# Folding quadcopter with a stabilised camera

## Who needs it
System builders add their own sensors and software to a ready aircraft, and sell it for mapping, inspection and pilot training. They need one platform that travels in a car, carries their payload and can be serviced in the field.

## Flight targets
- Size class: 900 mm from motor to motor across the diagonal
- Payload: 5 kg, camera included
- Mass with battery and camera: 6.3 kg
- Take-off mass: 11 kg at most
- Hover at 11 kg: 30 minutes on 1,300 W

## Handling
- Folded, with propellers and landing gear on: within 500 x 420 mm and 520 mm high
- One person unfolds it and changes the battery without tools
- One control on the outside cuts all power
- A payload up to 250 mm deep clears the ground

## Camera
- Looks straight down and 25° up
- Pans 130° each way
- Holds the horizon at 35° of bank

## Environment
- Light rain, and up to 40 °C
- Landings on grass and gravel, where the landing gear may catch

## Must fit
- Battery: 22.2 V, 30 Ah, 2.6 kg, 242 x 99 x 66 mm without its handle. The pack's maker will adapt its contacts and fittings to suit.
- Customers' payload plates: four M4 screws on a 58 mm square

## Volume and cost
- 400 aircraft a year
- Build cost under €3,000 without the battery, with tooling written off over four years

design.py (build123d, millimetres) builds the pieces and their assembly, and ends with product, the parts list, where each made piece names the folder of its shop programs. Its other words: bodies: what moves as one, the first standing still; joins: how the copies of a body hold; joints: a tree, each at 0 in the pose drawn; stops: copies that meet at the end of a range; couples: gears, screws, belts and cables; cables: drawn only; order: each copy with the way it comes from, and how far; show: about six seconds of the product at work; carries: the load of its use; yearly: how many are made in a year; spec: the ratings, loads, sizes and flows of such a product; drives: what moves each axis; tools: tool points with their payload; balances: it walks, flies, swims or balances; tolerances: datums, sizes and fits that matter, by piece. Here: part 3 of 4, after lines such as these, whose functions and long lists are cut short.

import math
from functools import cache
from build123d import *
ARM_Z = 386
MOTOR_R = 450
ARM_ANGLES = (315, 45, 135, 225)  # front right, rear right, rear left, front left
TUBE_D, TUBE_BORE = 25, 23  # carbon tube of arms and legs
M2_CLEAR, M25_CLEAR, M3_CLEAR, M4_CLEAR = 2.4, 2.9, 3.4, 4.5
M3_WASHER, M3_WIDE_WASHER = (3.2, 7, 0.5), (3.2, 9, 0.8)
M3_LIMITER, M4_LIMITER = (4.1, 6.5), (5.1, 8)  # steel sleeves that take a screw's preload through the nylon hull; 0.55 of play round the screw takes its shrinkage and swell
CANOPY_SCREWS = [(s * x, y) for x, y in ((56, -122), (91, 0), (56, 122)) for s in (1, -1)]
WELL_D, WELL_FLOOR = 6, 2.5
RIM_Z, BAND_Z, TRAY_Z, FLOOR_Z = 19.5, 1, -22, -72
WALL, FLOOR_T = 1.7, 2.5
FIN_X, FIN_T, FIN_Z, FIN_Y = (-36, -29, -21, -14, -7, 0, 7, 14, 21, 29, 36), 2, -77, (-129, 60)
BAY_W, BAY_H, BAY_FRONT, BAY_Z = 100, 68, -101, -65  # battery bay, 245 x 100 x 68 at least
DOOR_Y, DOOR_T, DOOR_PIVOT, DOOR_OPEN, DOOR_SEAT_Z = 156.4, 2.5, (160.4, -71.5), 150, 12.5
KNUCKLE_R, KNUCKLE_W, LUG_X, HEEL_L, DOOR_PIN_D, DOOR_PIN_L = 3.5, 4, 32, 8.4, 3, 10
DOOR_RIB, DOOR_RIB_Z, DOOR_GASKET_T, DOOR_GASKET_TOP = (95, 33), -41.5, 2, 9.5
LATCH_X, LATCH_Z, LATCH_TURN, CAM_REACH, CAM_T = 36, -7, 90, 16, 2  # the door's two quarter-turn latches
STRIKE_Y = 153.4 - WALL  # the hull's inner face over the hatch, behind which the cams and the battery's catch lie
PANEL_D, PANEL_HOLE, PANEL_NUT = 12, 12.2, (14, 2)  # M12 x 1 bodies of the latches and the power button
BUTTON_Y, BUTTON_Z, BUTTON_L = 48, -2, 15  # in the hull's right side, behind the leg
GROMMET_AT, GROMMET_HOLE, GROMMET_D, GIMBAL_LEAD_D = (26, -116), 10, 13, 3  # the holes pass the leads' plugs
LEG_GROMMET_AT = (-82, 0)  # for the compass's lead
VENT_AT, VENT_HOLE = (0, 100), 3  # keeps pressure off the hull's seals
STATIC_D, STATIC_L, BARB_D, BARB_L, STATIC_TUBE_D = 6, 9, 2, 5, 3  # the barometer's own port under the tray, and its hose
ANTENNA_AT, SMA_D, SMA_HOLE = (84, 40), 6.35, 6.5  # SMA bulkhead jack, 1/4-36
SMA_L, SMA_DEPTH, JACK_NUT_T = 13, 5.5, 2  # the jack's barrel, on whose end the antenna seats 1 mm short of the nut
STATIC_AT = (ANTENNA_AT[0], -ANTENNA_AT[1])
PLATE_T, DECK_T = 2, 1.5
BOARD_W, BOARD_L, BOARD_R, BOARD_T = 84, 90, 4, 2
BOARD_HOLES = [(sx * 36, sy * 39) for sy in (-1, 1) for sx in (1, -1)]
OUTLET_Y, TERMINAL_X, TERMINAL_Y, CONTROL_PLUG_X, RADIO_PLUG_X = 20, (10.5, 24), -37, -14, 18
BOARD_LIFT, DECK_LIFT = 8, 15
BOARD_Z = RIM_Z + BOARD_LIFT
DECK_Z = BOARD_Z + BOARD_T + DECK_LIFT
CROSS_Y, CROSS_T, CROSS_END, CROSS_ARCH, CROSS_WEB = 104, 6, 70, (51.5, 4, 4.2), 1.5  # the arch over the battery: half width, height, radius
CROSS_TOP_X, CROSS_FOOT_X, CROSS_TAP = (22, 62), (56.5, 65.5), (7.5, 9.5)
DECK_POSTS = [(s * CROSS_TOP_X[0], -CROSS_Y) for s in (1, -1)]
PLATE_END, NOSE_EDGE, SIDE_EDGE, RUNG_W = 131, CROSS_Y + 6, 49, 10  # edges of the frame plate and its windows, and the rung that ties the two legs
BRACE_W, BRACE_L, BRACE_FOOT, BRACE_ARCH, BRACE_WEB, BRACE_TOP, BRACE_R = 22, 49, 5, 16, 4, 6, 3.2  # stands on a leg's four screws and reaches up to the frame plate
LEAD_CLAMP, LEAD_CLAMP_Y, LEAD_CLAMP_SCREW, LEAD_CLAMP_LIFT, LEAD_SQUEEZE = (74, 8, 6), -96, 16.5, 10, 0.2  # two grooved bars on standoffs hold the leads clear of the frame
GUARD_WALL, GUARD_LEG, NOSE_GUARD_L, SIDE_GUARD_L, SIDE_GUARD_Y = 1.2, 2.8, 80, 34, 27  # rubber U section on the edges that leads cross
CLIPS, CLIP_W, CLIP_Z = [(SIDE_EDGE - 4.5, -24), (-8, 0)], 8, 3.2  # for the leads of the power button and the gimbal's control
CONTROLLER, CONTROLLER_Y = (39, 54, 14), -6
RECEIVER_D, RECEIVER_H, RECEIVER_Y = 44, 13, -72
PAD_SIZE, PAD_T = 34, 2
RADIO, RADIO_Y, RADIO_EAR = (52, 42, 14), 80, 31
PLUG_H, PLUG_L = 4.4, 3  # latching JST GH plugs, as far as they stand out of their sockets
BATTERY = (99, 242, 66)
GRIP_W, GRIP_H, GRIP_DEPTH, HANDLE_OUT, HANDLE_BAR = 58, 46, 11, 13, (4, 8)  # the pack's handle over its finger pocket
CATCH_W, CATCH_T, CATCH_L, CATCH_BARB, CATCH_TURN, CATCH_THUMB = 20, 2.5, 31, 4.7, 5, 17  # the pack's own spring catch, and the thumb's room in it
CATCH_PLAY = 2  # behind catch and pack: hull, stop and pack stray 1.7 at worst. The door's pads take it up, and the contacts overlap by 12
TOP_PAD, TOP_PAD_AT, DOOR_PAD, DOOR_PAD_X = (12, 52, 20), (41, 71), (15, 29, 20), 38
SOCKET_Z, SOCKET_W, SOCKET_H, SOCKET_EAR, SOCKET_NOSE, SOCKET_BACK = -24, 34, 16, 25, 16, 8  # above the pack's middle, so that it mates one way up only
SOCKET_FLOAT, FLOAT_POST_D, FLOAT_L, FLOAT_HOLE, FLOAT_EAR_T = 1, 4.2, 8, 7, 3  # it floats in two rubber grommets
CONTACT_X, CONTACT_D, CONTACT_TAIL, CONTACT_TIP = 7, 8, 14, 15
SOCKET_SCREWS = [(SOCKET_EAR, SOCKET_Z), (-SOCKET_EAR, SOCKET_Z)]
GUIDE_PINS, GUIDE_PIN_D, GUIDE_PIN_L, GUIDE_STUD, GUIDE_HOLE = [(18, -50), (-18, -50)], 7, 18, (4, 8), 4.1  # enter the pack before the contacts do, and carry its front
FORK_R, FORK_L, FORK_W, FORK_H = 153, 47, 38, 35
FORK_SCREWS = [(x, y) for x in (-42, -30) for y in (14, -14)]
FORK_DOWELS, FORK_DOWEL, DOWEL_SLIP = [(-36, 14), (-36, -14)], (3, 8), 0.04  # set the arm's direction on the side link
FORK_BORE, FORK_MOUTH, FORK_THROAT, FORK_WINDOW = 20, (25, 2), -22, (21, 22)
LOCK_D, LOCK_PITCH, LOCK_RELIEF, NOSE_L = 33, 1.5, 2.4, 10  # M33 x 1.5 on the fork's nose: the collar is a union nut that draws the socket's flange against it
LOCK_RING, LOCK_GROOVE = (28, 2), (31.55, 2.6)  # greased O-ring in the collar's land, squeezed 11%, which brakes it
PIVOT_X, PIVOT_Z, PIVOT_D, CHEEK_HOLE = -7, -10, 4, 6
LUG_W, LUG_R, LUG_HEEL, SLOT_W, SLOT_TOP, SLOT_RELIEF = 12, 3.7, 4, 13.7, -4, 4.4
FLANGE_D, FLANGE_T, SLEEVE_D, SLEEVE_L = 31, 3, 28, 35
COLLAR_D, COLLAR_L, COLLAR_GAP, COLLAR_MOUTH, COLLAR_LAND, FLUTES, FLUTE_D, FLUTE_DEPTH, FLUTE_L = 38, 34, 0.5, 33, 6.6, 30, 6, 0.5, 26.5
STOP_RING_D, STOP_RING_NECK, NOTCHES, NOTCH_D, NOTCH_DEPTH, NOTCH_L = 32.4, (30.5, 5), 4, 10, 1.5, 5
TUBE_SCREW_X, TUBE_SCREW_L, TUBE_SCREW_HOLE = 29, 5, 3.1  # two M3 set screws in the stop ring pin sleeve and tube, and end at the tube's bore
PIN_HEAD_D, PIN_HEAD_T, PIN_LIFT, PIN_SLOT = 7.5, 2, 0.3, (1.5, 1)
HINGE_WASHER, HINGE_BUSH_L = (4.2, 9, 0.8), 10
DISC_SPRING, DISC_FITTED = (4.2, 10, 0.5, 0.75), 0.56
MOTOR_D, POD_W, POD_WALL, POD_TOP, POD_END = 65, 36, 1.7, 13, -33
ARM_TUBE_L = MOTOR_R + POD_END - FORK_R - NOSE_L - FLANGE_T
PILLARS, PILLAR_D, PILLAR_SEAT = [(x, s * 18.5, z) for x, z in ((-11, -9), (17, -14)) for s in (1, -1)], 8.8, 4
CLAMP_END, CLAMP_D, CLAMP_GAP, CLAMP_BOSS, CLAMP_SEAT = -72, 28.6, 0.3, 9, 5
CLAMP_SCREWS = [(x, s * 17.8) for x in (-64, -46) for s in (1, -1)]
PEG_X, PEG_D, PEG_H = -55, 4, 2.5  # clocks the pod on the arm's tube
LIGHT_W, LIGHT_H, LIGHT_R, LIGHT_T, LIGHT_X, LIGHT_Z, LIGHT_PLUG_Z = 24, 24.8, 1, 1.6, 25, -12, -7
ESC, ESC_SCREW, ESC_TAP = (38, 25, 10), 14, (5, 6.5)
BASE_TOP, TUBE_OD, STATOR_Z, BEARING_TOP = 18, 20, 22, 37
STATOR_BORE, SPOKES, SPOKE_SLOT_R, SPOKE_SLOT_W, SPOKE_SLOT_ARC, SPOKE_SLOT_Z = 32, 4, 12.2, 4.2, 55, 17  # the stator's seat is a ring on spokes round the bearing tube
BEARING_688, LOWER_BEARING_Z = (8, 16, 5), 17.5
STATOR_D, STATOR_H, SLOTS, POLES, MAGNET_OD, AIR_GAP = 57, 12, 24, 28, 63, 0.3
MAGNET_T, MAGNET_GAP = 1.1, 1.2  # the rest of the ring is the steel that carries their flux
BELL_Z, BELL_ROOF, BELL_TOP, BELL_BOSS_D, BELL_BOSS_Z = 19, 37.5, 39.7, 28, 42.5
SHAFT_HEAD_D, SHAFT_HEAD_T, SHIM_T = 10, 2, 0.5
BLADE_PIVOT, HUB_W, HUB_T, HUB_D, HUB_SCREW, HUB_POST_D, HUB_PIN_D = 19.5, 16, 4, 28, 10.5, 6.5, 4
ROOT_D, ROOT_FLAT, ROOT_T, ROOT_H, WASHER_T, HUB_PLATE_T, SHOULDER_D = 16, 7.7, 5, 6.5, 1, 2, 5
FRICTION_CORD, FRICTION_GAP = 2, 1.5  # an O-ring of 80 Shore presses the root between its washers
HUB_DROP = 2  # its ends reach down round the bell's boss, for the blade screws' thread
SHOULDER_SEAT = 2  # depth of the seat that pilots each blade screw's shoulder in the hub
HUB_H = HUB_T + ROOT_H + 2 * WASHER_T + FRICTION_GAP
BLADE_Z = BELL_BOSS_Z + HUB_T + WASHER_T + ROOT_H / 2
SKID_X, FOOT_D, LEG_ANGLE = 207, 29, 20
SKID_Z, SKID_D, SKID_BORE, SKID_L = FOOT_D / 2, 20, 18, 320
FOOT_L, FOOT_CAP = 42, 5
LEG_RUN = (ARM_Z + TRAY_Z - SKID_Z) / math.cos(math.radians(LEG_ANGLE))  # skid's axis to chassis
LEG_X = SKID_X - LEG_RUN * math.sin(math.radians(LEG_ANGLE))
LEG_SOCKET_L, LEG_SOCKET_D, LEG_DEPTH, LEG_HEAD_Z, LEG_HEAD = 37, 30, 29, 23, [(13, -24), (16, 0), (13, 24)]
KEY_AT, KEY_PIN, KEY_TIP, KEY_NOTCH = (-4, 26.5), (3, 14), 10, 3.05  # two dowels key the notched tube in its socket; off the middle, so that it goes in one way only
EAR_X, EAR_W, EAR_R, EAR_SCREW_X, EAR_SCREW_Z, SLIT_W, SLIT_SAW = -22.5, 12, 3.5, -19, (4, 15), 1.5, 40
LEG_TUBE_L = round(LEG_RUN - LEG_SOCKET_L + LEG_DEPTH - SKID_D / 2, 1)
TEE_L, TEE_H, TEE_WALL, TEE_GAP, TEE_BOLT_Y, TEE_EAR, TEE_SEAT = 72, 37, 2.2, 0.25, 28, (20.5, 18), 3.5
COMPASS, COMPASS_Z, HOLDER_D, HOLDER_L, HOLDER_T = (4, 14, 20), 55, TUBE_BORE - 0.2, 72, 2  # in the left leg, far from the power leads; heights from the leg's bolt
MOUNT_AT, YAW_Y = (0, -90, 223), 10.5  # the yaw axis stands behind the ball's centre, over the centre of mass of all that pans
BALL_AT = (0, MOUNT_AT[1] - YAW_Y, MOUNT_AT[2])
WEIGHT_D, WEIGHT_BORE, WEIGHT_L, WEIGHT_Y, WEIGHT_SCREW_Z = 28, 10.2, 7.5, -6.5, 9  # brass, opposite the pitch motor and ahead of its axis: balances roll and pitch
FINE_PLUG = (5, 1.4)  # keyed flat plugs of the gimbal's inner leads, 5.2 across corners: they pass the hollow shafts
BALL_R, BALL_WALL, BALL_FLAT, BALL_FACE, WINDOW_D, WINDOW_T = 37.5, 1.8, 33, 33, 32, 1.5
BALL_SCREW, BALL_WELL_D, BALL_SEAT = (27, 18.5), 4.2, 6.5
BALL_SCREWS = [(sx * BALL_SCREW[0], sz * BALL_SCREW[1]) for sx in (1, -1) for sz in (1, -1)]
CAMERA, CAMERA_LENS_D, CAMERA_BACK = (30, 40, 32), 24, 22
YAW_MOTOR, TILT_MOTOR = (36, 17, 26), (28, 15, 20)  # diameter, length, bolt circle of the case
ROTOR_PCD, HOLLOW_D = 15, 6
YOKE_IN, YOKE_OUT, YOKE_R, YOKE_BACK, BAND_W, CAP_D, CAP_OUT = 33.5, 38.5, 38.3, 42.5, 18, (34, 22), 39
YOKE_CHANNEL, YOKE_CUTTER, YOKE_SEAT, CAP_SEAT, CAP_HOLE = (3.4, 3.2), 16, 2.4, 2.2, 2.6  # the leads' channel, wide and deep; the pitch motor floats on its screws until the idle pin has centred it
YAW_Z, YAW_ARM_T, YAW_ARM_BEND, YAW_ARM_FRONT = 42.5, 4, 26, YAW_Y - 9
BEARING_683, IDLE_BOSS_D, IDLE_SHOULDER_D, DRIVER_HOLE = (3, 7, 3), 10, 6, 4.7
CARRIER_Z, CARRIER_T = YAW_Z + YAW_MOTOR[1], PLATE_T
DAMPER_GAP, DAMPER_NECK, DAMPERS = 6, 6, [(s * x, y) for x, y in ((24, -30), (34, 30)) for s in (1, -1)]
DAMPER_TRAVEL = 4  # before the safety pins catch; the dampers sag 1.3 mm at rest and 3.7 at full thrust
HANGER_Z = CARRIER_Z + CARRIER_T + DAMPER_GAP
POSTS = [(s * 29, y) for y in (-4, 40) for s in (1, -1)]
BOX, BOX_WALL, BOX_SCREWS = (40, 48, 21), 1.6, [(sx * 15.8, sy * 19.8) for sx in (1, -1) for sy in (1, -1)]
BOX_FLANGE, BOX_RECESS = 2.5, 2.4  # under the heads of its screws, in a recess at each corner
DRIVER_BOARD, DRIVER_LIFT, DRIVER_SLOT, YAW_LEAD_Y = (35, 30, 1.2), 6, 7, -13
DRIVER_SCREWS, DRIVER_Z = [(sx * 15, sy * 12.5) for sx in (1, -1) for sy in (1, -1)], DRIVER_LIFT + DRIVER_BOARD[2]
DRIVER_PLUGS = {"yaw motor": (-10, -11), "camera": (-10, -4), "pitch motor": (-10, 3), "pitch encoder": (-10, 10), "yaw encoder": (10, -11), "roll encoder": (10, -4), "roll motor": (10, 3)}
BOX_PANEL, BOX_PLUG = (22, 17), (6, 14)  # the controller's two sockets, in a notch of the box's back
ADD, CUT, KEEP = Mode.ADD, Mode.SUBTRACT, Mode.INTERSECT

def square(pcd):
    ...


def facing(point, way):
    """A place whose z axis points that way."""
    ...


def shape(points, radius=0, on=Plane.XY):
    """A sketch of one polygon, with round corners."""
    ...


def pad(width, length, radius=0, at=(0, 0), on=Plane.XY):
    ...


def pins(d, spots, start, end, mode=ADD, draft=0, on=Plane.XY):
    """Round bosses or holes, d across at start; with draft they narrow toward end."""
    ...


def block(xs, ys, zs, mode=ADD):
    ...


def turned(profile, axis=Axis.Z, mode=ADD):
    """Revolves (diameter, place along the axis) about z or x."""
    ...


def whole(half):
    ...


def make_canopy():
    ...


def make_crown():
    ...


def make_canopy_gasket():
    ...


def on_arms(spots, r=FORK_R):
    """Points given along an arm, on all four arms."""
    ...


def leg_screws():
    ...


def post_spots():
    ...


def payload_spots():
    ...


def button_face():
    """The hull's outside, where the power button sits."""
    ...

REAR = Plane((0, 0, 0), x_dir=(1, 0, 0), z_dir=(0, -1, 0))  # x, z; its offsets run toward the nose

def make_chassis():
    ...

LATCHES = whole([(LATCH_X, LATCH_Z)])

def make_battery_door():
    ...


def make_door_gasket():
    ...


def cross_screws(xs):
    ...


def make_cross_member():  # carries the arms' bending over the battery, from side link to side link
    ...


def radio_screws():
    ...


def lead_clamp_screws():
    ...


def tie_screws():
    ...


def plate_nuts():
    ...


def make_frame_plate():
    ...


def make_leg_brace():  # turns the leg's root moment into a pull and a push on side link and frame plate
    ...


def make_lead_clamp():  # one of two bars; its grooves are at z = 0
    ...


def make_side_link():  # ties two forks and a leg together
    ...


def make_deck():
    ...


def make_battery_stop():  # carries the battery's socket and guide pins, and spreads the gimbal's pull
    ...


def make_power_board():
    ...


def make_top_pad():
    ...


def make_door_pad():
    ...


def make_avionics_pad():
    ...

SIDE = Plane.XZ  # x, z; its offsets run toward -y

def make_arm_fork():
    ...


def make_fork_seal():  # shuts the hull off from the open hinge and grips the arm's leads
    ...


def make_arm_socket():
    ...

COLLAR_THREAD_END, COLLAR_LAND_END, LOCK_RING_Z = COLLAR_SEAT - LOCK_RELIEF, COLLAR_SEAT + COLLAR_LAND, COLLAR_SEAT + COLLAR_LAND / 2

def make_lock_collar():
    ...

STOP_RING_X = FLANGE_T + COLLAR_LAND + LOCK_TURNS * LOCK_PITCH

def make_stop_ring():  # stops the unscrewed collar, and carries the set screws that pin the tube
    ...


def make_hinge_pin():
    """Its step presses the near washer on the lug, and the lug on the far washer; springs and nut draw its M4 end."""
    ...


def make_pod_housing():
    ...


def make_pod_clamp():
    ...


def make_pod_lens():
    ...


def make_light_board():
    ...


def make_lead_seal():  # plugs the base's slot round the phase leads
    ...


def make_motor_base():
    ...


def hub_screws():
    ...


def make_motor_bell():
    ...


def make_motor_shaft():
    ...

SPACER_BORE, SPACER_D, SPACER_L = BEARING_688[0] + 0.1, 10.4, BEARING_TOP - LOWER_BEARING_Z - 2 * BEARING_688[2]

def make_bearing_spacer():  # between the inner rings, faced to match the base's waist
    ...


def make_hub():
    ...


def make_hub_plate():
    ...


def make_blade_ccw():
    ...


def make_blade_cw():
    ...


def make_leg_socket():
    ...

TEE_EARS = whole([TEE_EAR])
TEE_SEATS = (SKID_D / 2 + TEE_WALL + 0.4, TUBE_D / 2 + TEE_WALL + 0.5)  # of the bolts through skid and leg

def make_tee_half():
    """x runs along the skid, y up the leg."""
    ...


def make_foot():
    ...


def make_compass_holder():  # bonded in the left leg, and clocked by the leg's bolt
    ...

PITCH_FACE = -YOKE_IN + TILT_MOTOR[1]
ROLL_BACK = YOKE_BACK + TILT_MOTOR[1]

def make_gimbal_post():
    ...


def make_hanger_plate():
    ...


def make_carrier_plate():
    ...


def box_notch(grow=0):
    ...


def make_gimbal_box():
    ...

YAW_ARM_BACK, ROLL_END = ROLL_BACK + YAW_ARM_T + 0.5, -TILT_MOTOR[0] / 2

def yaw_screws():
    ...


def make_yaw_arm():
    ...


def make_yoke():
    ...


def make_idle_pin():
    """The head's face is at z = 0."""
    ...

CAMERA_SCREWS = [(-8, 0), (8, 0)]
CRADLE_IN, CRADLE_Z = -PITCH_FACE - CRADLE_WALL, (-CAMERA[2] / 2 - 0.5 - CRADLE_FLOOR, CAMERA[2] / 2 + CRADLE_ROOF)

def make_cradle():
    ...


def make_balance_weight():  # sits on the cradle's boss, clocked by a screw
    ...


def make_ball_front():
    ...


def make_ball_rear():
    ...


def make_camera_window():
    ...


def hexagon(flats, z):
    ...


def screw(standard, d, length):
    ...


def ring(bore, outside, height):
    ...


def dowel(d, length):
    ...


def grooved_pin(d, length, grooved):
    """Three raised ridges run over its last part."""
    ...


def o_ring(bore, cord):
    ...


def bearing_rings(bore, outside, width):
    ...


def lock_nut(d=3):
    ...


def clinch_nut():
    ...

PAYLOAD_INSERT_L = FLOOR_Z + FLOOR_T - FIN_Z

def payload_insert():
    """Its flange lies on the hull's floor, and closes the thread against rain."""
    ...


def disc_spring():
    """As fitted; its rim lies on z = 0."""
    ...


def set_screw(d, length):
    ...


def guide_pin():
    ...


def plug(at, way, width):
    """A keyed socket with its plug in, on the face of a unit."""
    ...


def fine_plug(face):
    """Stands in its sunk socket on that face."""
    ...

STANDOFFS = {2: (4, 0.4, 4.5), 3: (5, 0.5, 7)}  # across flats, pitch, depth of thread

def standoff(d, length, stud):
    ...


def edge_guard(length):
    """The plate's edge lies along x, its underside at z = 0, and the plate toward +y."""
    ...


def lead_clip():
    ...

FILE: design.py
CAM_FACE, LATCH_SPINDLE, LATCH_SQUARE = STRIKE_Y - DOOR_Y - DOOR_T, 8, 5


def door_latch():
    """Housing and wing knob; the door's outside is at z = 0."""
    with BuildPart() as housing:
        turned([(LATCH_SPINDLE + 0.1, CAM_FACE + 0.1), (PANEL_D, CAM_FACE + 0.1), (PANEL_D, 0), (16, 0), (15, 1.5), (LATCH_SPINDLE + 0.1, 1.5)])
    with BuildPart() as knob:
        turned([(0, CAM_FACE), (LATCH_SPINDLE, CAM_FACE), (LATCH_SPINDLE, 1.5), (13, 1.5), (13, 3), (0, 3)])
        extrude(pad(4, 22, 1.5, on=Plane.XY.offset(3)), 8)
        extrude(pad(LATCH_SQUARE, LATCH_SQUARE, on=Plane.XY.offset(CAM_FACE)), 0.1 - CAM_T)
        pins(3, [(0, 0)], CAM_FACE - CAM_T, CAM_FACE + 5, CUT)
    return housing.part, knob.part


def latch_cam():
    """Its ramps of 20 degrees draw the door shut."""
    outline = pad(12, CAM_REACH + 6, 3.5, (0, (CAM_REACH - 6) / 2), Plane.XY.offset(CAM_FACE - CAM_T / 2))
    with BuildPart() as part:
        extrude(outline, -CAM_T / 2)
        extrude(outline, CAM_T / 2, taper=70)
        extrude(pad(LATCH_SQUARE + 0.1, LATCH_SQUARE + 0.1, on=Plane.XY.offset(CAM_FACE)), -CAM_T, mode=CUT)
    return part.part


def panel_nut():
    with BuildPart() as part:
        extrude(hexagon(PANEL_NUT[0], 0), PANEL_NUT[1])
        pins(PANEL_D, [(0, 0)], 0, PANEL_NUT[1], CUT)
    return part.part


def power_button():
    with BuildPart() as part:
        turned([(0, -BUTTON_L), (9, -BUTTON_L), (9, -10), (PANEL_D, -10), (PANEL_D, 0), (14, 0), (13, 1.5), (9, 1.5), (9, 0.8), (0, 0.8)])
    return part.part


def compass():
    with BuildPart() as part:
        extrude(pad(*COMPASS[:2]), COMPASS[2] / 2, both=True)
        extrude(pad(3, 6.3, on=Plane.XY.offset(COMPASS[2] / 2)), PLUG_L)
    return part.part


SHOULDER_L = HUB_H - HUB_T + HUB_PLATE_T + SHOULDER_SEAT
SHOULDER_TIP = -HUB_H - HUB_PLATE_T - HUB_DROP


def shoulder_screw():
    with BuildPart() as part:
        turned([(0, SHOULDER_TIP), (3.2, SHOULDER_TIP), (4, SHOULDER_TIP + 0.4), (4, -SHOULDER_L), (SHOULDER_D, -SHOULDER_L), (SHOULDER_D, 0), (10, 0), (10, 1), (8, 2.4), (5, 3), (0, 3)])
        extrude(hexagon(3, 3), -2, mode=CUT)
    return part.part


def carbon_tube(outside, bore, length, holes=(), hole_d=M3_CLEAR):
    with BuildPart() as part:
        add(ring(bore, outside, length))
        for z in holes:
            pins(hole_d, [(0, z)], -outside, outside, CUT, on=SIDE)
    return part.part


def arm_tube():
    with BuildPart() as part:
        add(carbon_tube(TUBE_D, TUBE_BORE, ARM_TUBE_L, [TUBE_SCREW_X - FLANGE_T], TUBE_SCREW_HOLE))
        pins(PEG_D + 0.1, [(0, ARM_TUBE_L + PEG_X - POD_END)], 0, TUBE_D, CUT, on=Plane.YZ)
    return part.part


def leg_tube():
    """Its y axis lies along the leg's bolt."""
    with BuildPart() as part:
        add(carbon_tube(TUBE_D, TUBE_BORE, LEG_TUBE_L, [TEE_BOLT_Y - SKID_D / 2]))
        with BuildSketch(Plane.YZ):
            with Locations((-KEY_AT[0], LEG_TUBE_L)):
                SlotCenterToCenter(2 * (LEG_DEPTH - KEY_AT[1] + 0.5), KEY_NOTCH, rotation=90)
        extrude(amount=TUBE_D, both=True, mode=CUT)
    return part.part


def stator():
    with BuildPart() as part:
        with BuildSketch():
            Circle(STATOR_D / 2)
            Circle(STATOR_D / 2 - 1, mode=CUT)
            with PolarLocations(STATOR_D / 2, SLOTS, 180 / SLOTS):
                Rectangle(4, 1.6, mode=CUT)
            with PolarLocations(23, SLOTS):
                Rectangle(10, 2.2)
            Circle(19)
            Circle(STATOR_BORE / 2, mode=CUT)
        extrude(amount=STATOR_H)
        with BuildSketch(Plane.XY.offset(-2.5)):  # the coils
            with PolarLocations(23.3, SLOTS):
                Rectangle(7.4, 4.6)
        extrude(amount=STATOR_H + 5)
    return part.part


def magnet_ring():
    bore = STATOR_D + 2 * AIR_GAP
    with BuildPart() as part:
        add(ring(bore, MAGNET_OD, STATOR_H))
        with BuildSketch():
            with PolarLocations(bore / 2, POLES):
                Rectangle(2 * MAGNET_T, MAGNET_GAP)
        extrude(amount=STATOR_H, mode=CUT)
    return part.part


def speed_controller():
    """Potted, its heat spreader up at z = 0, with a screw well at each end."""
    wells = whole([(ESC_SCREW, 0)])
    with BuildPart() as part:
        extrude(pad(ESC[0], ESC[1], 3), -ESC[2])
        pins(5.4, wells, -2, -ESC[2], CUT)
        pins(M25_CLEAR, wells, 0, -2, CUT)
    return part.part


def gimbal_motor(d, length, pcd, thread):
    """Case and rotor; the case's back is at z = 0 and the rotor's face at z = length."""
    seam = length / 2
    with BuildPart() as case:
        turned([(HOLLOW_D + 1.4, 0), (d, 0), (d, seam - 0.2), (d - 6, seam - 0.2), (d - 6, length - 5.3), (HOLLOW_D + 1.4, length - 5.3)])
        pins(thread, square(pcd), 0, 5, CUT)
    with BuildPart() as rotor:
        turned([(HOLLOW_D, 0.5), (HOLLOW_D + 1.3, 0.5), (HOLLOW_D + 1.3, length - 5), (d - 5.6, length - 5), (d - 5.6, seam + 0.2), (d, seam + 0.2), (d, length - 1), (d - 2, length), (HOLLOW_D, length)])
        pins(2, square(ROTOR_PCD), length, length - 5, CUT)
    return case.part, rotor.part


def camera():
    with BuildPart() as part:
        extrude(pad(CAMERA[0], CAMERA[2], 2, on=REAR.offset(-CAMERA_BACK)), CAMERA[1])
        pins(CAMERA_LENS_D, [(0, 0)], 0, BALL_FACE - 3, on=REAR)
        pins(CAMERA_LENS_D - 5, [(0, 0)], BALL_FACE - 3, BALL_FACE - 6, CUT, 35, REAR)
        pins(2, CAMERA_SCREWS, CAMERA[2] / 2, CAMERA[2] / 2 - 5, CUT)
        fine_plug(Plane((0, CAMERA_BACK, 0), x_dir=(1, 0, 0), z_dir=(0, 1, 0)))
    return part.part


def driver_board():
    """The leads come up through its slot to seven sockets on top."""
    width, length, thickness = DRIVER_BOARD
    with BuildPart() as part:
        extrude(pad(width, length, 2), -thickness)
        block((-BOX_PANEL[0] / 2, BOX_PANEL[0] / 2), (0, BOX[1] / 2 - 4), (0, -thickness))
        extrude(pad(DRIVER_SLOT, length, 3, (0, (DRIVER_SLOT - length) / 2)), -thickness, mode=CUT)
        block((-4, 4), (6, 14), (0, 1.5))
        pins(M2_CLEAR, DRIVER_SCREWS, 0, -thickness, CUT)
        for x, y in DRIVER_PLUGS.values():
            extrude(pad(FINE_PLUG[1] + 1.2, FINE_PLUG[0] + 1.2, 0, (x, y)), 1.5)
            fine_plug(Plane((x, y, 0), x_dir=(0, 1, 0), z_dir=(0, 0, 1)))
        extrude(Pos(0, 0, 0.1 - DRIVER_Z) * box_notch(-0.05), 4.5)
        for side, plug_w in ((1, 5.8), (-1, 8.8)):
            plug((side * BOX_PLUG[0], BOX[1] / 2, BOX_PLUG[1] - DRIVER_Z), (0, 1, 0), plug_w)
    return part.part


DAMPER_FOOT, DAMPER_TOP = -1.5, CARRIER_T + DAMPER_GAP + PLATE_T + 2.5


def damper():
    top = CARRIER_T + DAMPER_GAP
    with BuildPart() as part:
        turned([(3, DAMPER_FOOT), (8, DAMPER_FOOT), (9, -0.8), (9, 0), (DAMPER_NECK, 0), (DAMPER_NECK, CARRIER_T), (9, CARRIER_T), (12, CARRIER_T + 2), (12, top - 2), (9, top), (DAMPER_NECK, top),
                (DAMPER_NECK, top + PLATE_T), (9, top + PLATE_T), (9, DAMPER_TOP - 1), (7.5, DAMPER_TOP), (3, DAMPER_TOP)])
    return part.part


SAFETY_D, SAFETY_TIP = 2, DAMPER_FOOT - DAMPER_TRAVEL - 1.5


def safety_pin():
    """Hangs in a damper; its head and cap are wider than the plates' holes."""
    with BuildPart() as part:
        turned([(0, SAFETY_TIP), (SAFETY_D, SAFETY_TIP), (SAFETY_D, DAMPER_TOP), (7.5, DAMPER_TOP), (7.5, DAMPER_TOP + 1), (0, DAMPER_TOP + 1)])
    return part.part


def grommet(bore, hole, outside, wall):
    with BuildPart() as part:
        turned([(bore, -1.5), (outside, -1.5), (outside, 0), (hole, 0), (hole, wall), (outside, wall), (outside, wall + 1.5), (bore, wall + 1.5)])
    return part.part


def vent():
    with BuildPart() as part:
        pins(10, [(0, 0)], 0, 0.3)
    return part.part


def static_port():
    """A membrane in its head keeps water out of the hose."""
    with BuildPart() as part:
        extrude(hexagon(10, 0), -3)
        turned([(0, 0), (STATIC_D, 0), (STATIC_D, STATIC_L), (BARB_D, STATIC_L), (BARB_D, STATIC_L + BARB_L), (0, STATIC_L + BARB_L)])
        pins(1, [(0, 0)], -2, STATIC_L + BARB_L, CUT)
        pins(6, [(0, 0)], -2, -3, CUT)
    return part.part


def static_nut():
    with BuildPart() as part:
        extrude(hexagon(10, 0), 3)
        pins(STATIC_D, [(0, 0)], 0, 3, CUT)
    return part.part


def antenna_jack():
    with BuildPart() as part:
        extrude(hexagon(8, 0), 2)
        pins(4, [(0, 0)], 2, 8)
        pins(SMA_D, [(0, 0)], 0, -SMA_L)
    return part.part


def jack_nut():
    with BuildPart() as part:
        extrude(hexagon(8, 0), JACK_NUT_T)
        pins(SMA_D, [(0, 0)], 0, JACK_NUT_T, CUT)
    return part.part


def antenna():
    with BuildPart() as part:
        turned([(0, -SMA_DEPTH), (SMA_D, -SMA_DEPTH), (SMA_D, 0), (10, 0), (10, -12), (8, -13), (8, -45), (10.5, -46), (10.5, -63), (12, -65), (12, -155), (10.4, -158), (6, -160), (0, -160.5)])
    return part.part


CATCH_ROOT, CATCH_FACE, CATCH_POCKET = BATTERY[1] - CATCH_L, STRIKE_Y - CATCH_PLAY - BAY_FRONT, 7
CATCH_PIVOT = (CATCH_ROOT + 3, BATTERY[2] - CATCH_POCKET / 2)


def battery():
    """Its front face, with the sunk plug, is at y = 0."""
    width, length, height = BATTERY
    poles, back, tip = whole([(CONTACT_X, SOCKET_Z - BAY_Z)]), REAR.offset(-length), length + HANDLE_OUT
    guides, depth = [(x, z - BAY_Z) for x, z in GUIDE_PINS], SOCKET_NOSE - PLATE_T + 1
    with BuildPart() as handle:
        extrude(pad(GRIP_W, HANDLE_BAR[1], 2, (0, height / 2), back.offset(GRIP_DEPTH)), -GRIP_DEPTH - HANDLE_OUT)
        extrude(pad(GRIP_W - 10, 30, 3, (0, tip - HANDLE_BAR[0] - 15)), height, mode=CUT)
    with BuildPart() as part:
        extrude(pad(width, height, 3, (0, height / 2), REAR), -length)
        chamfer(part.faces().sort_by(Axis.Y)[0].edges(), 2.5)
        extrude(shape([(0, height - 6), (14, height), (0, height)], on=Plane.YZ), width, both=True, mode=CUT)  # runs under the top pads
        extrude(pad(SOCKET_W + 0.6, SOCKET_H + 0.6, 2, (0, SOCKET_Z - BAY_Z), REAR), -depth, mode=CUT)
        pins(CONTACT_D + 2.4, poles, -depth, -1, on=REAR)
        pins(CONTACT_D, poles, -depth, -1, CUT, on=REAR)
        pins(GUIDE_PIN_D + 0.2, guides, 0, -GUIDE_PIN_L - 2, CUT, on=REAR)
        pins(GUIDE_PIN_D + 2.2, guides, 0, -1, CUT, 45, REAR)
        extrude(pad(GRIP_W + 2, GRIP_H, 5, (0, height / 2), back), GRIP_DEPTH, mode=CUT)
        add(handle.part)
        block((-CATCH_W / 2 - 0.2, CATCH_W / 2 + 0.2), (CATCH_ROOT - 0.5, length), (height - CATCH_POCKET, height), CUT)
        pins(CATCH_T + 0.1, [CATCH_PIVOT], -CATCH_W / 2 - 4, CATCH_W / 2 + 4, CUT, on=Plane.YZ)
    return part.part


def battery_catch():
    """Its ramp rides under the hatch's frame, and its barb springs up behind it. The thumb presses its ledge down toward the handle."""
    top, web, tip, ledge = BATTERY[2], BATTERY[1] + 1, BATTERY[1] + HANDLE_OUT + 1, BATTERY[2] - CATCH_T - CATCH_THUMB
    with BuildPart() as part:
        extrude(shape([(CATCH_PIVOT[0], top), (CATCH_FACE - 8, top), (CATCH_FACE - 1, top + CATCH_BARB), (CATCH_FACE, top + CATCH_BARB), (CATCH_FACE, top - CATCH_T), (web + CATCH_T, top - CATCH_T),
                       (web + CATCH_T, ledge), (tip, ledge), (tip, ledge - CATCH_T), (web, ledge - CATCH_T), (web, top - CATCH_T), (CATCH_PIVOT[0], top - CATCH_T)], on=Plane.YZ), CATCH_W / 2, both=True)
        pins(CATCH_POCKET - 1, [CATCH_PIVOT], -CATCH_W / 2, CATCH_W / 2, on=Plane.YZ)
        pins(CATCH_T, [CATCH_PIVOT], -CATCH_W / 2 - 3.8, CATCH_W / 2 + 3.8, on=Plane.YZ)
    return part.part


def battery_socket():
    """The stop's front face is at y = 0."""
    poles, ears = whole([(CONTACT_X, 0)]), REAR.offset(1.5)
    with BuildPart() as part:
        extrude(pad(SOCKET_W, SOCKET_H, 2, on=REAR.offset(SOCKET_BACK)), -SOCKET_BACK - SOCKET_NOSE)
        chamfer(part.faces().sort_by(Axis.Y)[-1].edges(), 1.2)
        extrude(pad(2 * SOCKET_EAR + 12, 12, 4, on=ears), FLOAT_EAR_T)
        pins(CONTACT_D + 3, poles, -SOCKET_NOSE, -PLATE_T, CUT, on=REAR)
        pins(CONTACT_D, poles, -SOCKET_NOSE, SOCKET_BACK, CUT, on=REAR)
        pins(FLOAT_HOLE, whole([(SOCKET_EAR, 0)]), 0, FLOAT_EAR_T, CUT, on=ears)
        plug((0, -SOCKET_BACK, -5.5), (0, -1, 0), 5)  # signal contacts, for the power button
    return part.part


PLUG_Z, ARM_PLUG_Y, LINK_PLUG_X = 4.5, 8, 8


def flight_controller():
    width, length, height = CONTROLLER
    with BuildPart() as part:
        extrude(pad(width, length, 2), height)
        chamfer(part.faces().sort_by(Axis.Z)[-1].edges(), 1.5)
        for side in (1, -1):
            for y in (ARM_PLUG_Y, -ARM_PLUG_Y):
                plug((side * width / 2, y, PLUG_Z), (side, 0, 0), 5)
        plug((-width / 2, 0, PLUG_Z), (-1, 0, 0), 6.3)
        pins(BARB_D, [(0, PLUG_Z)], 0, width / 2 + BARB_L, on=Plane.YZ)  # the barometer's hose port
        plug((0, -length / 2, PLUG_Z), (0, -1, 0), 8.8)
        for x in (CONTROL_PLUG_X, LINK_PLUG_X):
            plug((x, length / 2, PLUG_Z), (0, 1, 0), 7)
    return part.part


def receiver():
    with BuildPart() as part:
        turned([(0, 0), (RECEIVER_D, 0), (RECEIVER_D, RECEIVER_H - 4), (RECEIVER_D - 8, RECEIVER_H), (0, RECEIVER_H)])
        plug((0, RECEIVER_D / 2, PLUG_Z), (0, 1, 0), 8.8)
    return part.part


def radio():
    with BuildPart() as part:
        extrude(pad(*RADIO[:2], 3), RADIO[2])
        extrude(pad(2 * RADIO_EAR + 8, 10, 3), 2)
        for x in range(-20, 21, 5):
            block((x - 1, x + 1), (-RADIO[1], RADIO[1]), (RADIO[2] - 3, RADIO[2]), CUT)
        pins(M3_CLEAR, whole([(RADIO_EAR, 0)]), 0, 2, CUT)
        for x, z, width in ((RADIO_PLUG_X, 7, 5.8), (LINK_PLUG_X, 7, 7), (-LINK_PLUG_X, 3.5, 8.8)):
            plug((x, -RADIO[1] / 2, z), (0, -1, 0), width)
        pins(4, [(-14, 7)], -RADIO[0] / 2 - PLUG_L, RADIO[0] / 2 + PLUG_L, on=Plane.YZ)  # MMCX sockets
    return part.part


# ---------------------------------------------------------------- where the links stand
BODY = Pos(0, 0, ARM_Z)
ARMS = [BODY * Rot(0, 0, a) for a in ARM_ANGLES]
FORKS = [arm * Pos(FORK_R, 0, 0) for arm in ARMS]
SOCKETS = [fork * Pos(NOSE_L, 0, 0) for fork in FORKS]
PODS = [arm * Pos(MOTOR_R, 0, 0) for arm in ARMS]
HUBS = [pod * Rot(0, 0, 90) for pod in PODS]
ROOTS = [hub * Rot(0, 0, a) * Pos(BLADE_PIVOT, 0, BLADE_Z) for hub in HUBS for a in (0, 180)]
SPIN = (-1, 1, -1, 1)  # anticlockwise from above is 1
PIN_SIDES = (-1, -1, 1, 1)  # each hinge pin's head faces the nose
LEGS = [Rot(0, 0, a) * Pos(SKID_X, 0, SKID_Z) * Rot(0, -LEG_ANGLE, 0) for a in (0, 180)]
LEG_SOCKETS = [leg * Pos(0, 0, LEG_RUN - LEG_SOCKET_L) for leg in LEGS]
TEES = [leg * Plane((0, 0, 0), x_dir=(0, s, 0), z_dir=(s, 0, 0)).location for leg in LEGS for s in (1, -1)]
BALL, MOUNT = Pos(*BALL_AT), Pos(*MOUNT_AT)
HOLDER_AT = LEGS[1] * Pos(0, 0, TEE_BOLT_Y)
BUTTON_AT = BODY * button_face().location
LATCHES_AT = [BODY * Pos(x, DOOR_Y + DOOR_T, z) * Rot(-90, 0, 180) for x, z in LATCHES]
CROSS_PLACES = [Rot(0, 0, a) * Pos(0, -CROSS_Y, 0) for a in (0, 180)]
BATTERY_AT, SOCKET_AT = BODY * Pos(0, BAY_FRONT, BAY_Z), BODY * Pos(0, BAY_FRONT - PLATE_T, SOCKET_Z)
BOX_AT = MOUNT * Pos(0, 0, CARRIER_Z + CARRIER_T)
UP, DOWN, RIGHT, LEFT, AFT, FORE = (0, 0, 1), (0, 0, -1), (1, 0, 0), (-1, 0, 0), (0, 1, 0), (0, -1, 0)
LINK_Z = TRAY_Z + FLOOR_T
LINK_TOP, PLATE_Z = LINK_Z + PLATE_T, RIM_Z - PLATE_T
LEAD_Z = RIM_Z + LEAD_CLAMP_LIFT + LEAD_CLAMP[2]
KEYS = [socket * facing((KEY_AT[0], s * KEY_TIP, KEY_AT[1]), (0, s, 0)) for socket in LEG_SOCKETS for s in (1, -1)]
ANTENNAS = whole([ANTENNA_AT])
TEE_BOLTS = {"ear": (TEE_EARS, TEE_SEAT), "skid": ([(0, 0)], TEE_SEATS[0]), "leg": ([(0, TEE_BOLT_Y)], TEE_SEATS[1])}


def level(place, spots, z, way=UP):
    return [place * facing((x, y, z), way) for x, y in spots]


def upright(place, spots, y, way):
    return [place * facing((x, y, z), way) for x, z in spots]


def sideways(place, spots, x, way):
    return [place * facing((x, y, z), way) for y, z in spots]


def tee_bolts(kind, side=1):
    spots, seat = TEE_BOLTS[kind]
    return [at for tee in TEES[::2] for at in level(tee, spots, side * seat, (0, 0, side))]


def copies(piece, places):
    return [place * piece for place in places]


if __name__ == "__main__":
    inner_688, outer_688 = bearing_rings(*BEARING_688)
    inner_683, outer_683 = bearing_rings(*BEARING_683)
    latch_housing, latch_knob = door_latch()
    yaw_case, yaw_rotor = gimbal_motor(*YAW_MOTOR, 2.5)
    tilt_case, tilt_rotor = gimbal_motor(*TILT_MOTOR, 2)
    bearing_places = [pod * Pos(0, 0, z) for pod in PODS for z in (LOWER_BEARING_Z, BEARING_TOP - BEARING_688[2])]
    tilt_places = [BALL * facing((0, ROLL_BACK, 0), FORE), BALL * facing((-YOKE_IN, 0, 0), RIGHT)]
    idle_place = BALL * facing((BALL_FLAT, 0, 0), LEFT)
    hinge = lambda fork, y, side: fork * facing((PIVOT_X, side * y, PIVOT_Z), (0, side, 0))
    assembly = Compound(children=[
        BODY * make_chassis(),  # Chassis-1
        BODY * make_canopy(),  # Canopy-1
        BODY * make_crown(),  # Crown-1
        BODY * Pos(0, 0, RIM_Z) * make_canopy_gasket(),  # Canopy gasket-1
        *copies(screw("ISO4762", 3, 8), level(BODY, CANOPY_SCREWS, RIM_Z + WELL_FLOOR + 0.5)),  # Canopy screw
        *copies(ring(3.05, 5.5, 0.5), level(BODY, CANOPY_SCREWS, RIM_Z + WELL_FLOOR)),  # Sealing washer
        *copies(clinch_nut(), level(BODY, plate_nuts(), PLATE_Z, DOWN)),  # Plate nut
        BODY * Pos(0, 0, PLATE_Z) * make_frame_plate(),  # Frame plate-1
        *copies(make_side_link(), [BODY * Rot(0, 0, a) * Pos(0, 0, LINK_Z) for a in (0, 180)]),  # Side link
        *copies(make_cross_member(), [BODY * place for place in CROSS_PLACES]),  # Cross member
        *copies(screw("ISO10642", 3, 8), level(BODY, cross_screws(CROSS_FOOT_X), LINK_Z, DOWN)),  # Lower cross screw
        *copies(screw("ISO7380", 3, 8), level(BODY, [p for p in cross_screws(CROSS_TOP_X) if p not in DECK_POSTS], RIM_Z)),  # Upper cross screw
        *copies(make_leg_brace(), [BODY * Pos(s * LEG_X, 0, LINK_TOP) for s in (1, -1)]),  # Leg brace
        *copies(screw("ISO7380", 4, 8), level(BODY, tie_screws(), RIM_Z)),  # Tie screw
        BODY * Pos(0, -NOSE_EDGE, PLATE_Z) * edge_guard(NOSE_GUARD_L),  # Nose edge guard-1
        BODY * Pos(SIDE_EDGE, SIDE_GUARD_Y, PLATE_Z) * Rot(0, 0, 90) * edge_guard(SIDE_GUARD_L),  # Side edge guard-1
        *copies(lead_clip(), [BODY * Pos(x, y, RIM_Z) for x, y in CLIPS]),  # Lead clip
        *copies(standoff(3, LEAD_CLAMP_LIFT, 6), level(BODY, lead_clamp_screws(), RIM_Z)),  # Lead clamp post
        *copies(make_lead_clamp(), [BODY * Pos(0, LEAD_CLAMP_Y, LEAD_Z) * Rot(a, 0, 0) for a in (180, 0)]),  # Lead clamp
        *copies(screw("ISO7380", 3, 16), level(BODY, lead_clamp_screws(), LEAD_Z + LEAD_CLAMP[2])),  # Lead clamp screw
        BODY * make_battery_stop(),  # Battery stop-1
        SOCKET_AT * battery_socket(),  # Battery socket-1
        *copies(dowel(CONTACT_D, CONTACT_TAIL + CONTACT_TIP), upright(SOCKET_AT, whole([(CONTACT_X, 0)]), -CONTACT_TAIL, AFT)),  # Battery contact
        *copies(guide_pin(), upright(BODY, GUIDE_PINS, BAY_FRONT, AFT)),  # Guide pin
        *copies(lock_nut(4), upright(BODY, GUIDE_PINS, BAY_FRONT - PLATE_T, FORE)),  # Guide nut
        *copies(ring(3, FLOAT_POST_D, FLOAT_L), upright(BODY, SOCKET_SCREWS, BAY_FRONT, FORE)),  # Socket post
        *copies(grommet(FLOAT_POST_D, FLOAT_HOLE, 10, FLOAT_EAR_T), upright(BODY, SOCKET_SCREWS, BAY_FRONT - PLATE_T - 1.5, FORE)),  # Socket grommet
        *copies(ring(*M3_WIDE_WASHER), upright(BODY, SOCKET_SCREWS, BAY_FRONT - FLOAT_L, FORE)),  # Socket washer
        *copies(screw("ISO7380", 3, 6), upright(BODY, SOCKET_SCREWS, BAY_FRONT - FLOAT_L - M3_WIDE_WASHER[2], FORE)),  # Socket screw
        BUTTON_AT * power_button(),  # Power button-1
        BUTTON_AT * facing((0, 0, -WALL), DOWN) * panel_nut(),  # Button nut-1
        BATTERY_AT * battery(),  # Battery-1
        BATTERY_AT * battery_catch(),  # Battery catch-1
        *copies(make_top_pad(), level(BODY, whole([TOP_PAD_AT]), PLATE_Z - TOP_PAD[2])),  # Top pad
        BODY * make_battery_door(),  # Battery door-1
        *copies(make_door_pad(), [BODY * REAR.location * Pos(x, DOOR_RIB_Z, -DOOR_Y) for x in (DOOR_PAD_X, -DOOR_PAD_X)]),  # Door pad
        BODY * REAR.location * Pos(0, 0, -DOOR_Y) * make_door_gasket(),  # Door gasket-1
        *copies(grooved_pin(DOOR_PIN_D, DOOR_PIN_L, DOOR_PIN_L / 2 - 0.4), [BODY * facing((s * (LUG_X + 3), *DOOR_PIVOT), (-s, 0, 0)) for s in (1, -1)]),  # Door pin
        *copies(latch_housing, LATCHES_AT),  # Latch housing
        *copies(latch_knob, LATCHES_AT),  # Latch knob
        *copies(panel_nut(), [at * facing((0, 0, -DOOR_T), DOWN) for at in LATCHES_AT]),  # Latch nut
        *copies(latch_cam(), LATCHES_AT),  # Latch cam
        *copies(ring(*M3_WIDE_WASHER), [at * facing((0, 0, CAM_FACE - CAM_T), DOWN) for at in LATCHES_AT]),  # Cam washer
        *copies(screw("ISO7380", 3, 6), [at * facing((0, 0, CAM_FACE - CAM_T - M3_WIDE_WASHER[2]), DOWN) for at in LATCHES_AT]),  # Cam screw
        *copies(standoff(3, BOARD_LIFT, 6), level(BODY, BOARD_HOLES, RIM_Z)),  # Board standoff
        BODY * Pos(0, 0, BOARD_Z) * make_power_board(),  # Power board-1
        *copies(standoff(3, DECK_LIFT, 6), level(BODY, BOARD_HOLES, BOARD_Z + BOARD_T)),  # Deck standoff
        *copies(standoff(3, DECK_Z - RIM_Z, 6), level(BODY, DECK_POSTS, RIM_Z)),  # Deck post
        BODY * Pos(0, 0, DECK_Z) * make_deck(),  # Deck-1

        *copies(screw("ISO7380", 3, 6), level(BODY, BOARD_HOLES + DECK_POSTS, DECK_Z + DECK_T)),  # Deck screw
        *copies(make_avionics_pad(), level(BODY, [(0, CONTROLLER_Y), (0, RECEIVER_Y)], DECK_Z + DECK_T)),  # Avionics pad
        BODY * Pos(0, CONTROLLER_Y, DECK_Z + DECK_T + PAD_T) * flight_controller(),  # Flight controller-1
        BODY * Pos(0, RECEIVER_Y, DECK_Z + DECK_T + PAD_T) * receiver(),  # Satellite receiver-1
        BODY * Pos(0, RADIO_Y, RIM_Z) * radio(),  # Radio-1
        *copies(screw("ISO7380", 3, 6), level(BODY, radio_screws(), RIM_Z + 2)),  # Radio screw
        *copies(antenna_jack(), level(BODY, ANTENNAS, LINK_TOP)),  # Antenna jack
        *copies(jack_nut(), level(BODY, ANTENNAS, TRAY_Z - JACK_NUT_T)),  # Jack nut
        *copies(antenna(), level(BODY, ANTENNAS, LINK_TOP - SMA_L + SMA_DEPTH)),  # Antenna
        *copies(grommet(GIMBAL_LEAD_D, GROMMET_HOLE, GROMMET_D, FLOOR_T), level(BODY, whole([GROMMET_AT]), FLOOR_Z) + level(BODY, [LEG_GROMMET_AT], TRAY_Z)),  # Grommet
        *copies(payload_insert(), level(BODY, payload_spots(), FIN_Z)),  # Payload insert
        *copies(ring(*M3_LIMITER, FLOOR_T), level(BODY, on_arms(FORK_SCREWS), TRAY_Z)),  # Fork limiter
        *copies(ring(*M4_LIMITER, FLOOR_T), level(BODY, leg_screws(), TRAY_Z)),  # Leg limiter
        *copies(ring(*M3_LIMITER, PAYLOAD_INSERT_L), level(BODY, post_spots(), FIN_Z)),  # Post limiter
        BODY * Pos(*VENT_AT, FLOOR_Z + FLOOR_T) * vent(),  # Vent-1
        BODY * Pos(*STATIC_AT, TRAY_Z) * static_port(),  # Static port-1
        BODY * Pos(*STATIC_AT, LINK_TOP) * static_nut(),  # Static nut-1

        *copies(make_arm_fork(), FORKS),  # Arm fork
        *copies(dowel(*FORK_DOWEL), [at for fork in FORKS for at in level(fork, FORK_DOWELS, LINK_Z + 0.1)]),  # Fork dowel
        *copies(screw("ISO7380", 3, 12), [at for fork in FORKS for at in level(fork, FORK_SCREWS, TRAY_Z - M3_WASHER[2], DOWN)]),  # Lower fork screw
        *copies(ring(*M3_WASHER), [at for fork in FORKS for at in level(fork, FORK_SCREWS, TRAY_Z - M3_WASHER[2])]),  # Fork washer
        *copies(make_fork_seal(), [fork * Plane.YZ.offset(FORK_THROAT).location for fork in FORKS]),  # Fork seal
        *copies(screw("ISO7380", 3, 8), [at for fork in FORKS for at in level(fork, FORK_SCREWS, RIM_Z)]),  # Upper fork screw
        *copies(make_hinge_pin(), [hinge(fork, FORK_W / 2 + PIN_LIFT, s) for fork, s in zip(FORKS, PIN_SIDES)]),  # Hinge pin
        *copies(ring(PIVOT_D, CHEEK_HOLE, HINGE_BUSH_L), [hinge(fork, SLOT_W / 2 + 0.5, -s) for fork, s in zip(FORKS, PIN_SIDES)]),  # Hinge bush
        *copies(disc_spring(), [hinge(fork, FORK_W / 2 + k * DISC_SPRING[2], -s) for fork, s in zip(FORKS, PIN_SIDES) for k in range(2)]),  # Hinge spring
        *copies(lock_nut(4), [hinge(fork, FORK_W / 2 + DISC_SPRING[2] + DISC_FITTED, -s) for fork, s in zip(FORKS, PIN_SIDES)]),  # Hinge nut
        *copies(ring(*HINGE_WASHER), [hinge(fork, SLOT_W / 2 - HINGE_WASHER[2], s) for fork in FORKS for s in (1, -1)]),  # Hinge washer
        *copies(make_arm_socket(), SOCKETS),  # Arm socket
        *copies(make_lock_collar(), [fork * facing((COLLAR_GAP, 0, 0), RIGHT) for fork in FORKS]),  # Lock collar
        *copies(o_ring(*LOCK_RING), [fork * facing((COLLAR_GAP + LOCK_RING_Z, 0, 0), RIGHT) for fork in FORKS]),  # Lock ring
        *copies(make_stop_ring(), [socket * Pos(STOP_RING_X, 0, 0) * Rot(0, 90, 0) for socket in SOCKETS]),  # Stop ring
        *copies(arm_tube(), [socket * Pos(FLANGE_T, 0, 0) * Rot(0, 90, 0) for socket in SOCKETS]),  # Arm tube
        *copies(set_screw(3, TUBE_SCREW_L), [socket * facing((TUBE_SCREW_X, s * (STOP_RING_D / 2 - 0.1), 0), (0, s, 0)) for socket in SOCKETS for s in (1, -1)]),  # Tube screw

        *copies(make_pod_housing(), PODS),  # Pod housing
        *copies(make_pod_clamp(), PODS),  # Pod clamp
        *copies(screw("ISO4762", 3, 16), [at for pod in PODS for at in level(pod, CLAMP_SCREWS, CLAMP_SEAT)]),  # Clamp screw
        *copies(lock_nut(), [pod * Pos(x, y, -CLAMP_SEAT) * Rot(180, 0, 0) for pod in PODS for x, y in CLAMP_SCREWS]),  # Clamp nut
        *copies(make_pod_lens(), PODS),  # Pod lens
        *copies(make_light_board(), [pod * Plane.YZ.location * Pos(0, LIGHT_Z + LIGHT_H / 2, LIGHT_X) for pod in PODS]),  # Light board
        *copies(make_motor_base(), PODS),  # Motor base
        *copies(screw("ISO4762", 3, 8), [at for pod in PODS for at in level(pod, [p[:2] for p in PILLARS], POD_TOP - PILLAR_SEAT, DOWN)]),  # Base screw
        *copies(make_lead_seal(), PODS),  # Lead seal
        *copies(speed_controller(), [pod * Pos(0, 0, POD_TOP) for pod in PODS]),  # Speed controller
        *copies(screw("ISO4762", 2.5, 6), [at for pod in PODS for at in level(pod, whole([(ESC_SCREW, 0)]), POD_TOP - 2, DOWN)]),  # Controller screw
        *copies(stator(), [pod * Pos(0, 0, STATOR_Z) for pod in PODS]),  # Stator
        *copies(outer_688, bearing_places),  # Motor bearing outer ring
        *copies(inner_688, bearing_places),  # Motor bearing inner ring
        *copies(make_bearing_spacer(), [place * Pos(0, 0, BEARING_688[2]) for place in bearing_places[::2]]),  # Bearing spacer
        *copies(magnet_ring(), [pod * Pos(0, 0, STATOR_Z) for pod in PODS]),  # Magnet ring
        *copies(make_motor_bell(), HUBS),  # Motor bell
        *copies(make_motor_shaft(), PODS),  # Motor shaft
        *copies(ring(SPACER_BORE, SPACER_D, SHIM_T), [pod * Pos(0, 0, BEARING_TOP) for pod in PODS]),  # Shim
        *copies(ring(5.3, 10, 1), [pod * Pos(0, 0, LOWER_BEARING_Z - 1) for pod in PODS]),  # Shaft washer
        *copies(screw("ISO7380", 5, 8), [pod * facing((0, 0, LOWER_BEARING_Z - 1), DOWN) for pod in PODS]),  # Shaft screw
        *copies(make_hub(), [hub * Pos(0, 0, BELL_BOSS_Z) for hub in HUBS]),  # Hub
        *copies(make_hub_plate(), [hub * Pos(0, 0, BELL_BOSS_Z + HUB_H) for hub in HUBS]),  # Hub plate
        *copies(screw("ISO7380", 3, 20), [at for hub in HUBS for at in level(hub, hub_screws(), BELL_BOSS_Z + HUB_H + HUB_PLATE_T)]),  # Hub screw
        *copies(shoulder_screw(), [root * Pos(0, 0, ROOT_H / 2 + WASHER_T + FRICTION_GAP + HUB_PLATE_T) for root in ROOTS]),  # Blade screw
        *copies(ring(5.3, 10, WASHER_T), [root * Pos(0, 0, z) for root in ROOTS for z in (-ROOT_H / 2 - WASHER_T, ROOT_H / 2)]),  # Blade washer
        *copies(o_ring(SHOULDER_D, FRICTION_CORD), [root * Pos(0, 0, ROOT_H / 2 + WASHER_T + FRICTION_GAP / 2) for root in ROOTS]),  # Friction ring
        *copies(make_blade_cw(), [root for i, root in enumerate(ROOTS) if SPIN[i // 2] < 0]),  # Blade CW
        *copies(make_blade_ccw(), [root for i, root in enumerate(ROOTS) if SPIN[i // 2] > 0]),  # Blade CCW

        *copies(make_leg_socket(), LEG_SOCKETS),  # Leg socket
        *copies(dowel(*KEY_PIN), KEYS),  # Leg key
        *copies(screw("ISO4762", 4, 16), level(BODY, leg_screws(), LINK_TOP + BRACE_FOOT)),  # Leg screw
        *copies(screw("ISO4762", 3, 12), [at for socket in LEG_SOCKETS for at in upright(socket, [(EAR_SCREW_X, z) for z in EAR_SCREW_Z], -EAR_W / 2, FORE)]),  # Leg clamp screw
        *copies(leg_tube(), [leg * Pos(0, 0, SKID_D / 2) * Rot(0, 0, 90) for leg in LEGS]),  # Leg tube
        *copies(carbon_tube(SKID_D, SKID_BORE, SKID_L, [SKID_L / 2]), [tee * Plane((-SKID_L / 2, 0, 0), x_dir=AFT, z_dir=RIGHT).location for tee in TEES[::2]]),  # Skid tube
        *copies(make_tee_half(), TEES),  # Tee half
        *copies(screw("ISO7380", 3, 12), tee_bolts("ear")),  # Tee screw
        *copies(screw("ISO7380", 3, 30), tee_bolts("skid")),  # Skid bolt
        *copies(screw("ISO7380", 3, 35), tee_bolts("leg")),  # Leg bolt
        *copies(lock_nut(), [at for kind in TEE_BOLTS for at in tee_bolts(kind, -1)]),  # Tee nut
        *copies(make_foot(), [leg * facing((0, s * (SKID_L / 2 + FOOT_CAP), 0), (0, -s, 0)) for leg in LEGS for s in (1, -1)]),  # Foot
        HOLDER_AT * make_compass_holder(),  # Compass holder-1
        HOLDER_AT * Pos(0, 0, COMPASS_Z) * compass(),  # Compass-1

        *copies(make_gimbal_post(), level(MOUNT, POSTS, HANGER_Z + PLATE_T)),  # Gimbal post
        *copies(ring(*M3_WASHER), level(BODY, post_spots(), FIN_Z - M3_WASHER[2])),  # Post washer
        *copies(screw("ISO7380", 3, 16), level(BODY, post_spots(), FLOOR_Z + FLOOR_T + PLATE_T)),  # Post screw
        MOUNT * Pos(0, 0, HANGER_Z) * make_hanger_plate(),  # Hanger plate-1
        *copies(screw("ISO7380", 3, 8), level(MOUNT, POSTS, HANGER_Z, DOWN)),  # Hanger screw
        *copies(damper(), level(MOUNT, DAMPERS, CARRIER_Z)),  # Damper
        *copies(safety_pin(), level(MOUNT, DAMPERS, CARRIER_Z)),  # Safety pin
        *copies(ring(SAFETY_D, 7.5, 1.5), level(MOUNT, DAMPERS, CARRIER_Z + SAFETY_TIP)),  # Safety cap
        MOUNT * Pos(0, 0, CARRIER_Z) * make_carrier_plate(),  # Carrier plate-1
        BOX_AT * make_gimbal_box(),  # Gimbal box-1
        *copies(screw("ISO4762", 2, 5), level(BOX_AT, BOX_SCREWS, BOX_FLANGE)),  # Box screw
        *copies(standoff(2, DRIVER_LIFT, 3), level(BOX_AT, DRIVER_SCREWS, 0)),  # Gimbal controller post
        BOX_AT * Pos(0, 0, DRIVER_Z) * driver_board(),  # Gimbal controller-1
        *copies(screw("ISO4762", 2, 5), level(BOX_AT, DRIVER_SCREWS, DRIVER_Z)),  # Gimbal controller screw
        MOUNT * facing((0, 0, CARRIER_Z), DOWN) * yaw_case,  # Yaw motor case-1
        MOUNT * facing((0, 0, CARRIER_Z), DOWN) * yaw_rotor,  # Yaw motor rotor-1
        *copies(screw("ISO7380", 2.5, 6), level(BOX_AT, square(YAW_MOTOR[2]), 0)),  # Yaw case screw
        BALL * make_yaw_arm(),  # Yaw arm-1
        *copies(screw("ISO10642", 2, 8), level(BALL, yaw_screws(), YAW_Z - YAW_ARM_T, DOWN)),  # Yaw rotor screw
        *copies(tilt_case, tilt_places),  # Tilt motor case
        *copies(tilt_rotor, tilt_places),  # Tilt motor rotor
        *copies(screw("ISO10642", 2, 8), upright(BALL, square(TILT_MOTOR[2]), YAW_ARM_BACK, AFT)),  # Roll case screw
        BALL * make_yoke(),  # Yoke-1
        *copies(screw("ISO4762", 2, 6), upright(BALL, square(ROTOR_PCD), YOKE_BACK - YOKE_SEAT, FORE)),  # Roll rotor screw
        *copies(screw("ISO4762", 2, 6), sideways(BALL, square(TILT_MOTOR[2]), CAP_SEAT - CAP_OUT, LEFT)),  # Pitch case screw
        BALL * facing((CAP_OUT, 0, 0), RIGHT) * make_idle_pin(),  # Idle pin-1
        idle_place * inner_683,  # Idle bearing inner ring-1
        idle_place * outer_683,  # Idle bearing outer ring-1
        BALL * make_cradle(),  # Cradle-1
        BALL * Plane.YZ.location * Pos(WEIGHT_Y, 0, -PITCH_FACE) * make_balance_weight(),  # Balance weight-1
        BALL * facing((WEIGHT_L - PITCH_FACE, 0, WEIGHT_SCREW_Z), RIGHT) * screw("ISO4762", 2, 10),  # Weight screw-1
        *copies(screw("ISO10642", 2, 6), sideways(BALL, square(ROTOR_PCD), -CRADLE_IN, RIGHT)),  # Pitch rotor screw
        BALL * camera(),  # Camera-1
        *copies(screw("ISO4762", 2, 6), level(BALL, CAMERA_SCREWS, CRADLE_Z[1])),  # Camera screw
        BALL * make_ball_front(),  # Ball front-1
        BALL * make_ball_rear(),  # Ball rear-1
        *copies(screw("ISO4762", 2, 12), upright(BALL, BALL_SCREWS, -BALL_SEAT, FORE)),  # Ball screw
        BALL * facing((0, WINDOW_T - BALL_FACE, 0), FORE) * make_camera_window(),  # Camera window-1
    ])


# ---------------------------------------------------------------- the product
def spot(place, *point):
    return [round(v, 3) for v in (place * Pos(*point)).position]


def heading(place, way):
    return [round(v, 5) for v in ((place * Pos(*way)).position - place.position).normalized()]


def some(name, count=1, k=0):
    """The k-th set of so many copies."""
    return [f"{name}-{k * count + i + 1}" for i in range(count)]


def one(name, k=0):
    return f"{name}-{k + 1}"


def put(names, way=None, travel=40, place=Location()):
    names = [names] if isinstance(names, str) else names
    return {"put": names, "from": heading(place, way), "travel": travel} if way else {"put": names}


def aside(name, steps):
    return {"group": name, "steps": steps}


def made(name, material, finish):
    return {name: {"folder": name.lower().replace(" ", "_"), "material": material, "finish": finish}}


def bought(name, finish, grams, material=None, threads=None):
    return {"bought": name, "finish": finish, "grams": grams, **({"material": material} if material else {}), **({"threads": threads} if threads else {})}


def thread(male, d, pitch, start, end):
    return {"male": male, "d": d, "pitch": pitch, "from": list(start), "to": list(end)}


def tapped(d, pitch, spots, z0, z1):
    return [thread(False, d, pitch, (x, y, z0), (x, y, z1)) for x, y in spots]


def spacer(d, length, stud):
    flats, pitch, depth = STANDOFFS[d]
    return bought(f"hex standoff M{d} x {length:g}, male-female", ANODISED, round(length * flats ** 2 * 0.002, 1), "aluminium 6061-T6",
                  [thread(True, d, pitch, (0, 0, 0), (0, 0, -stud)), *tapped(d, pitch, [(0, 0)], length, length - depth)])


def limiter(size, length):
    return bought(f"knurled steel compression limiter {size[0]} x {size[1]} x {length:g}", "zinc steel", round(math.pi / 4 * (size[1] ** 2 - size[0] ** 2) * length * 0.00785, 2), "mild steel S235")


def tube(outside, bore, length, worked="cross-drilled"):
    return bought(f"carbon fibre tube {outside} x {bore}, cut to {length:g} and {worked}", "#2b2b2d plastic", round(math.pi / 4 * (outside ** 2 - bore ** 2) * length * 0.00155), "carbon fibre")


def blade(i):
    return one("Blade CW" if SPIN[i // 2] < 0 else "Blade CCW", i // 4 * 2 + i % 2)
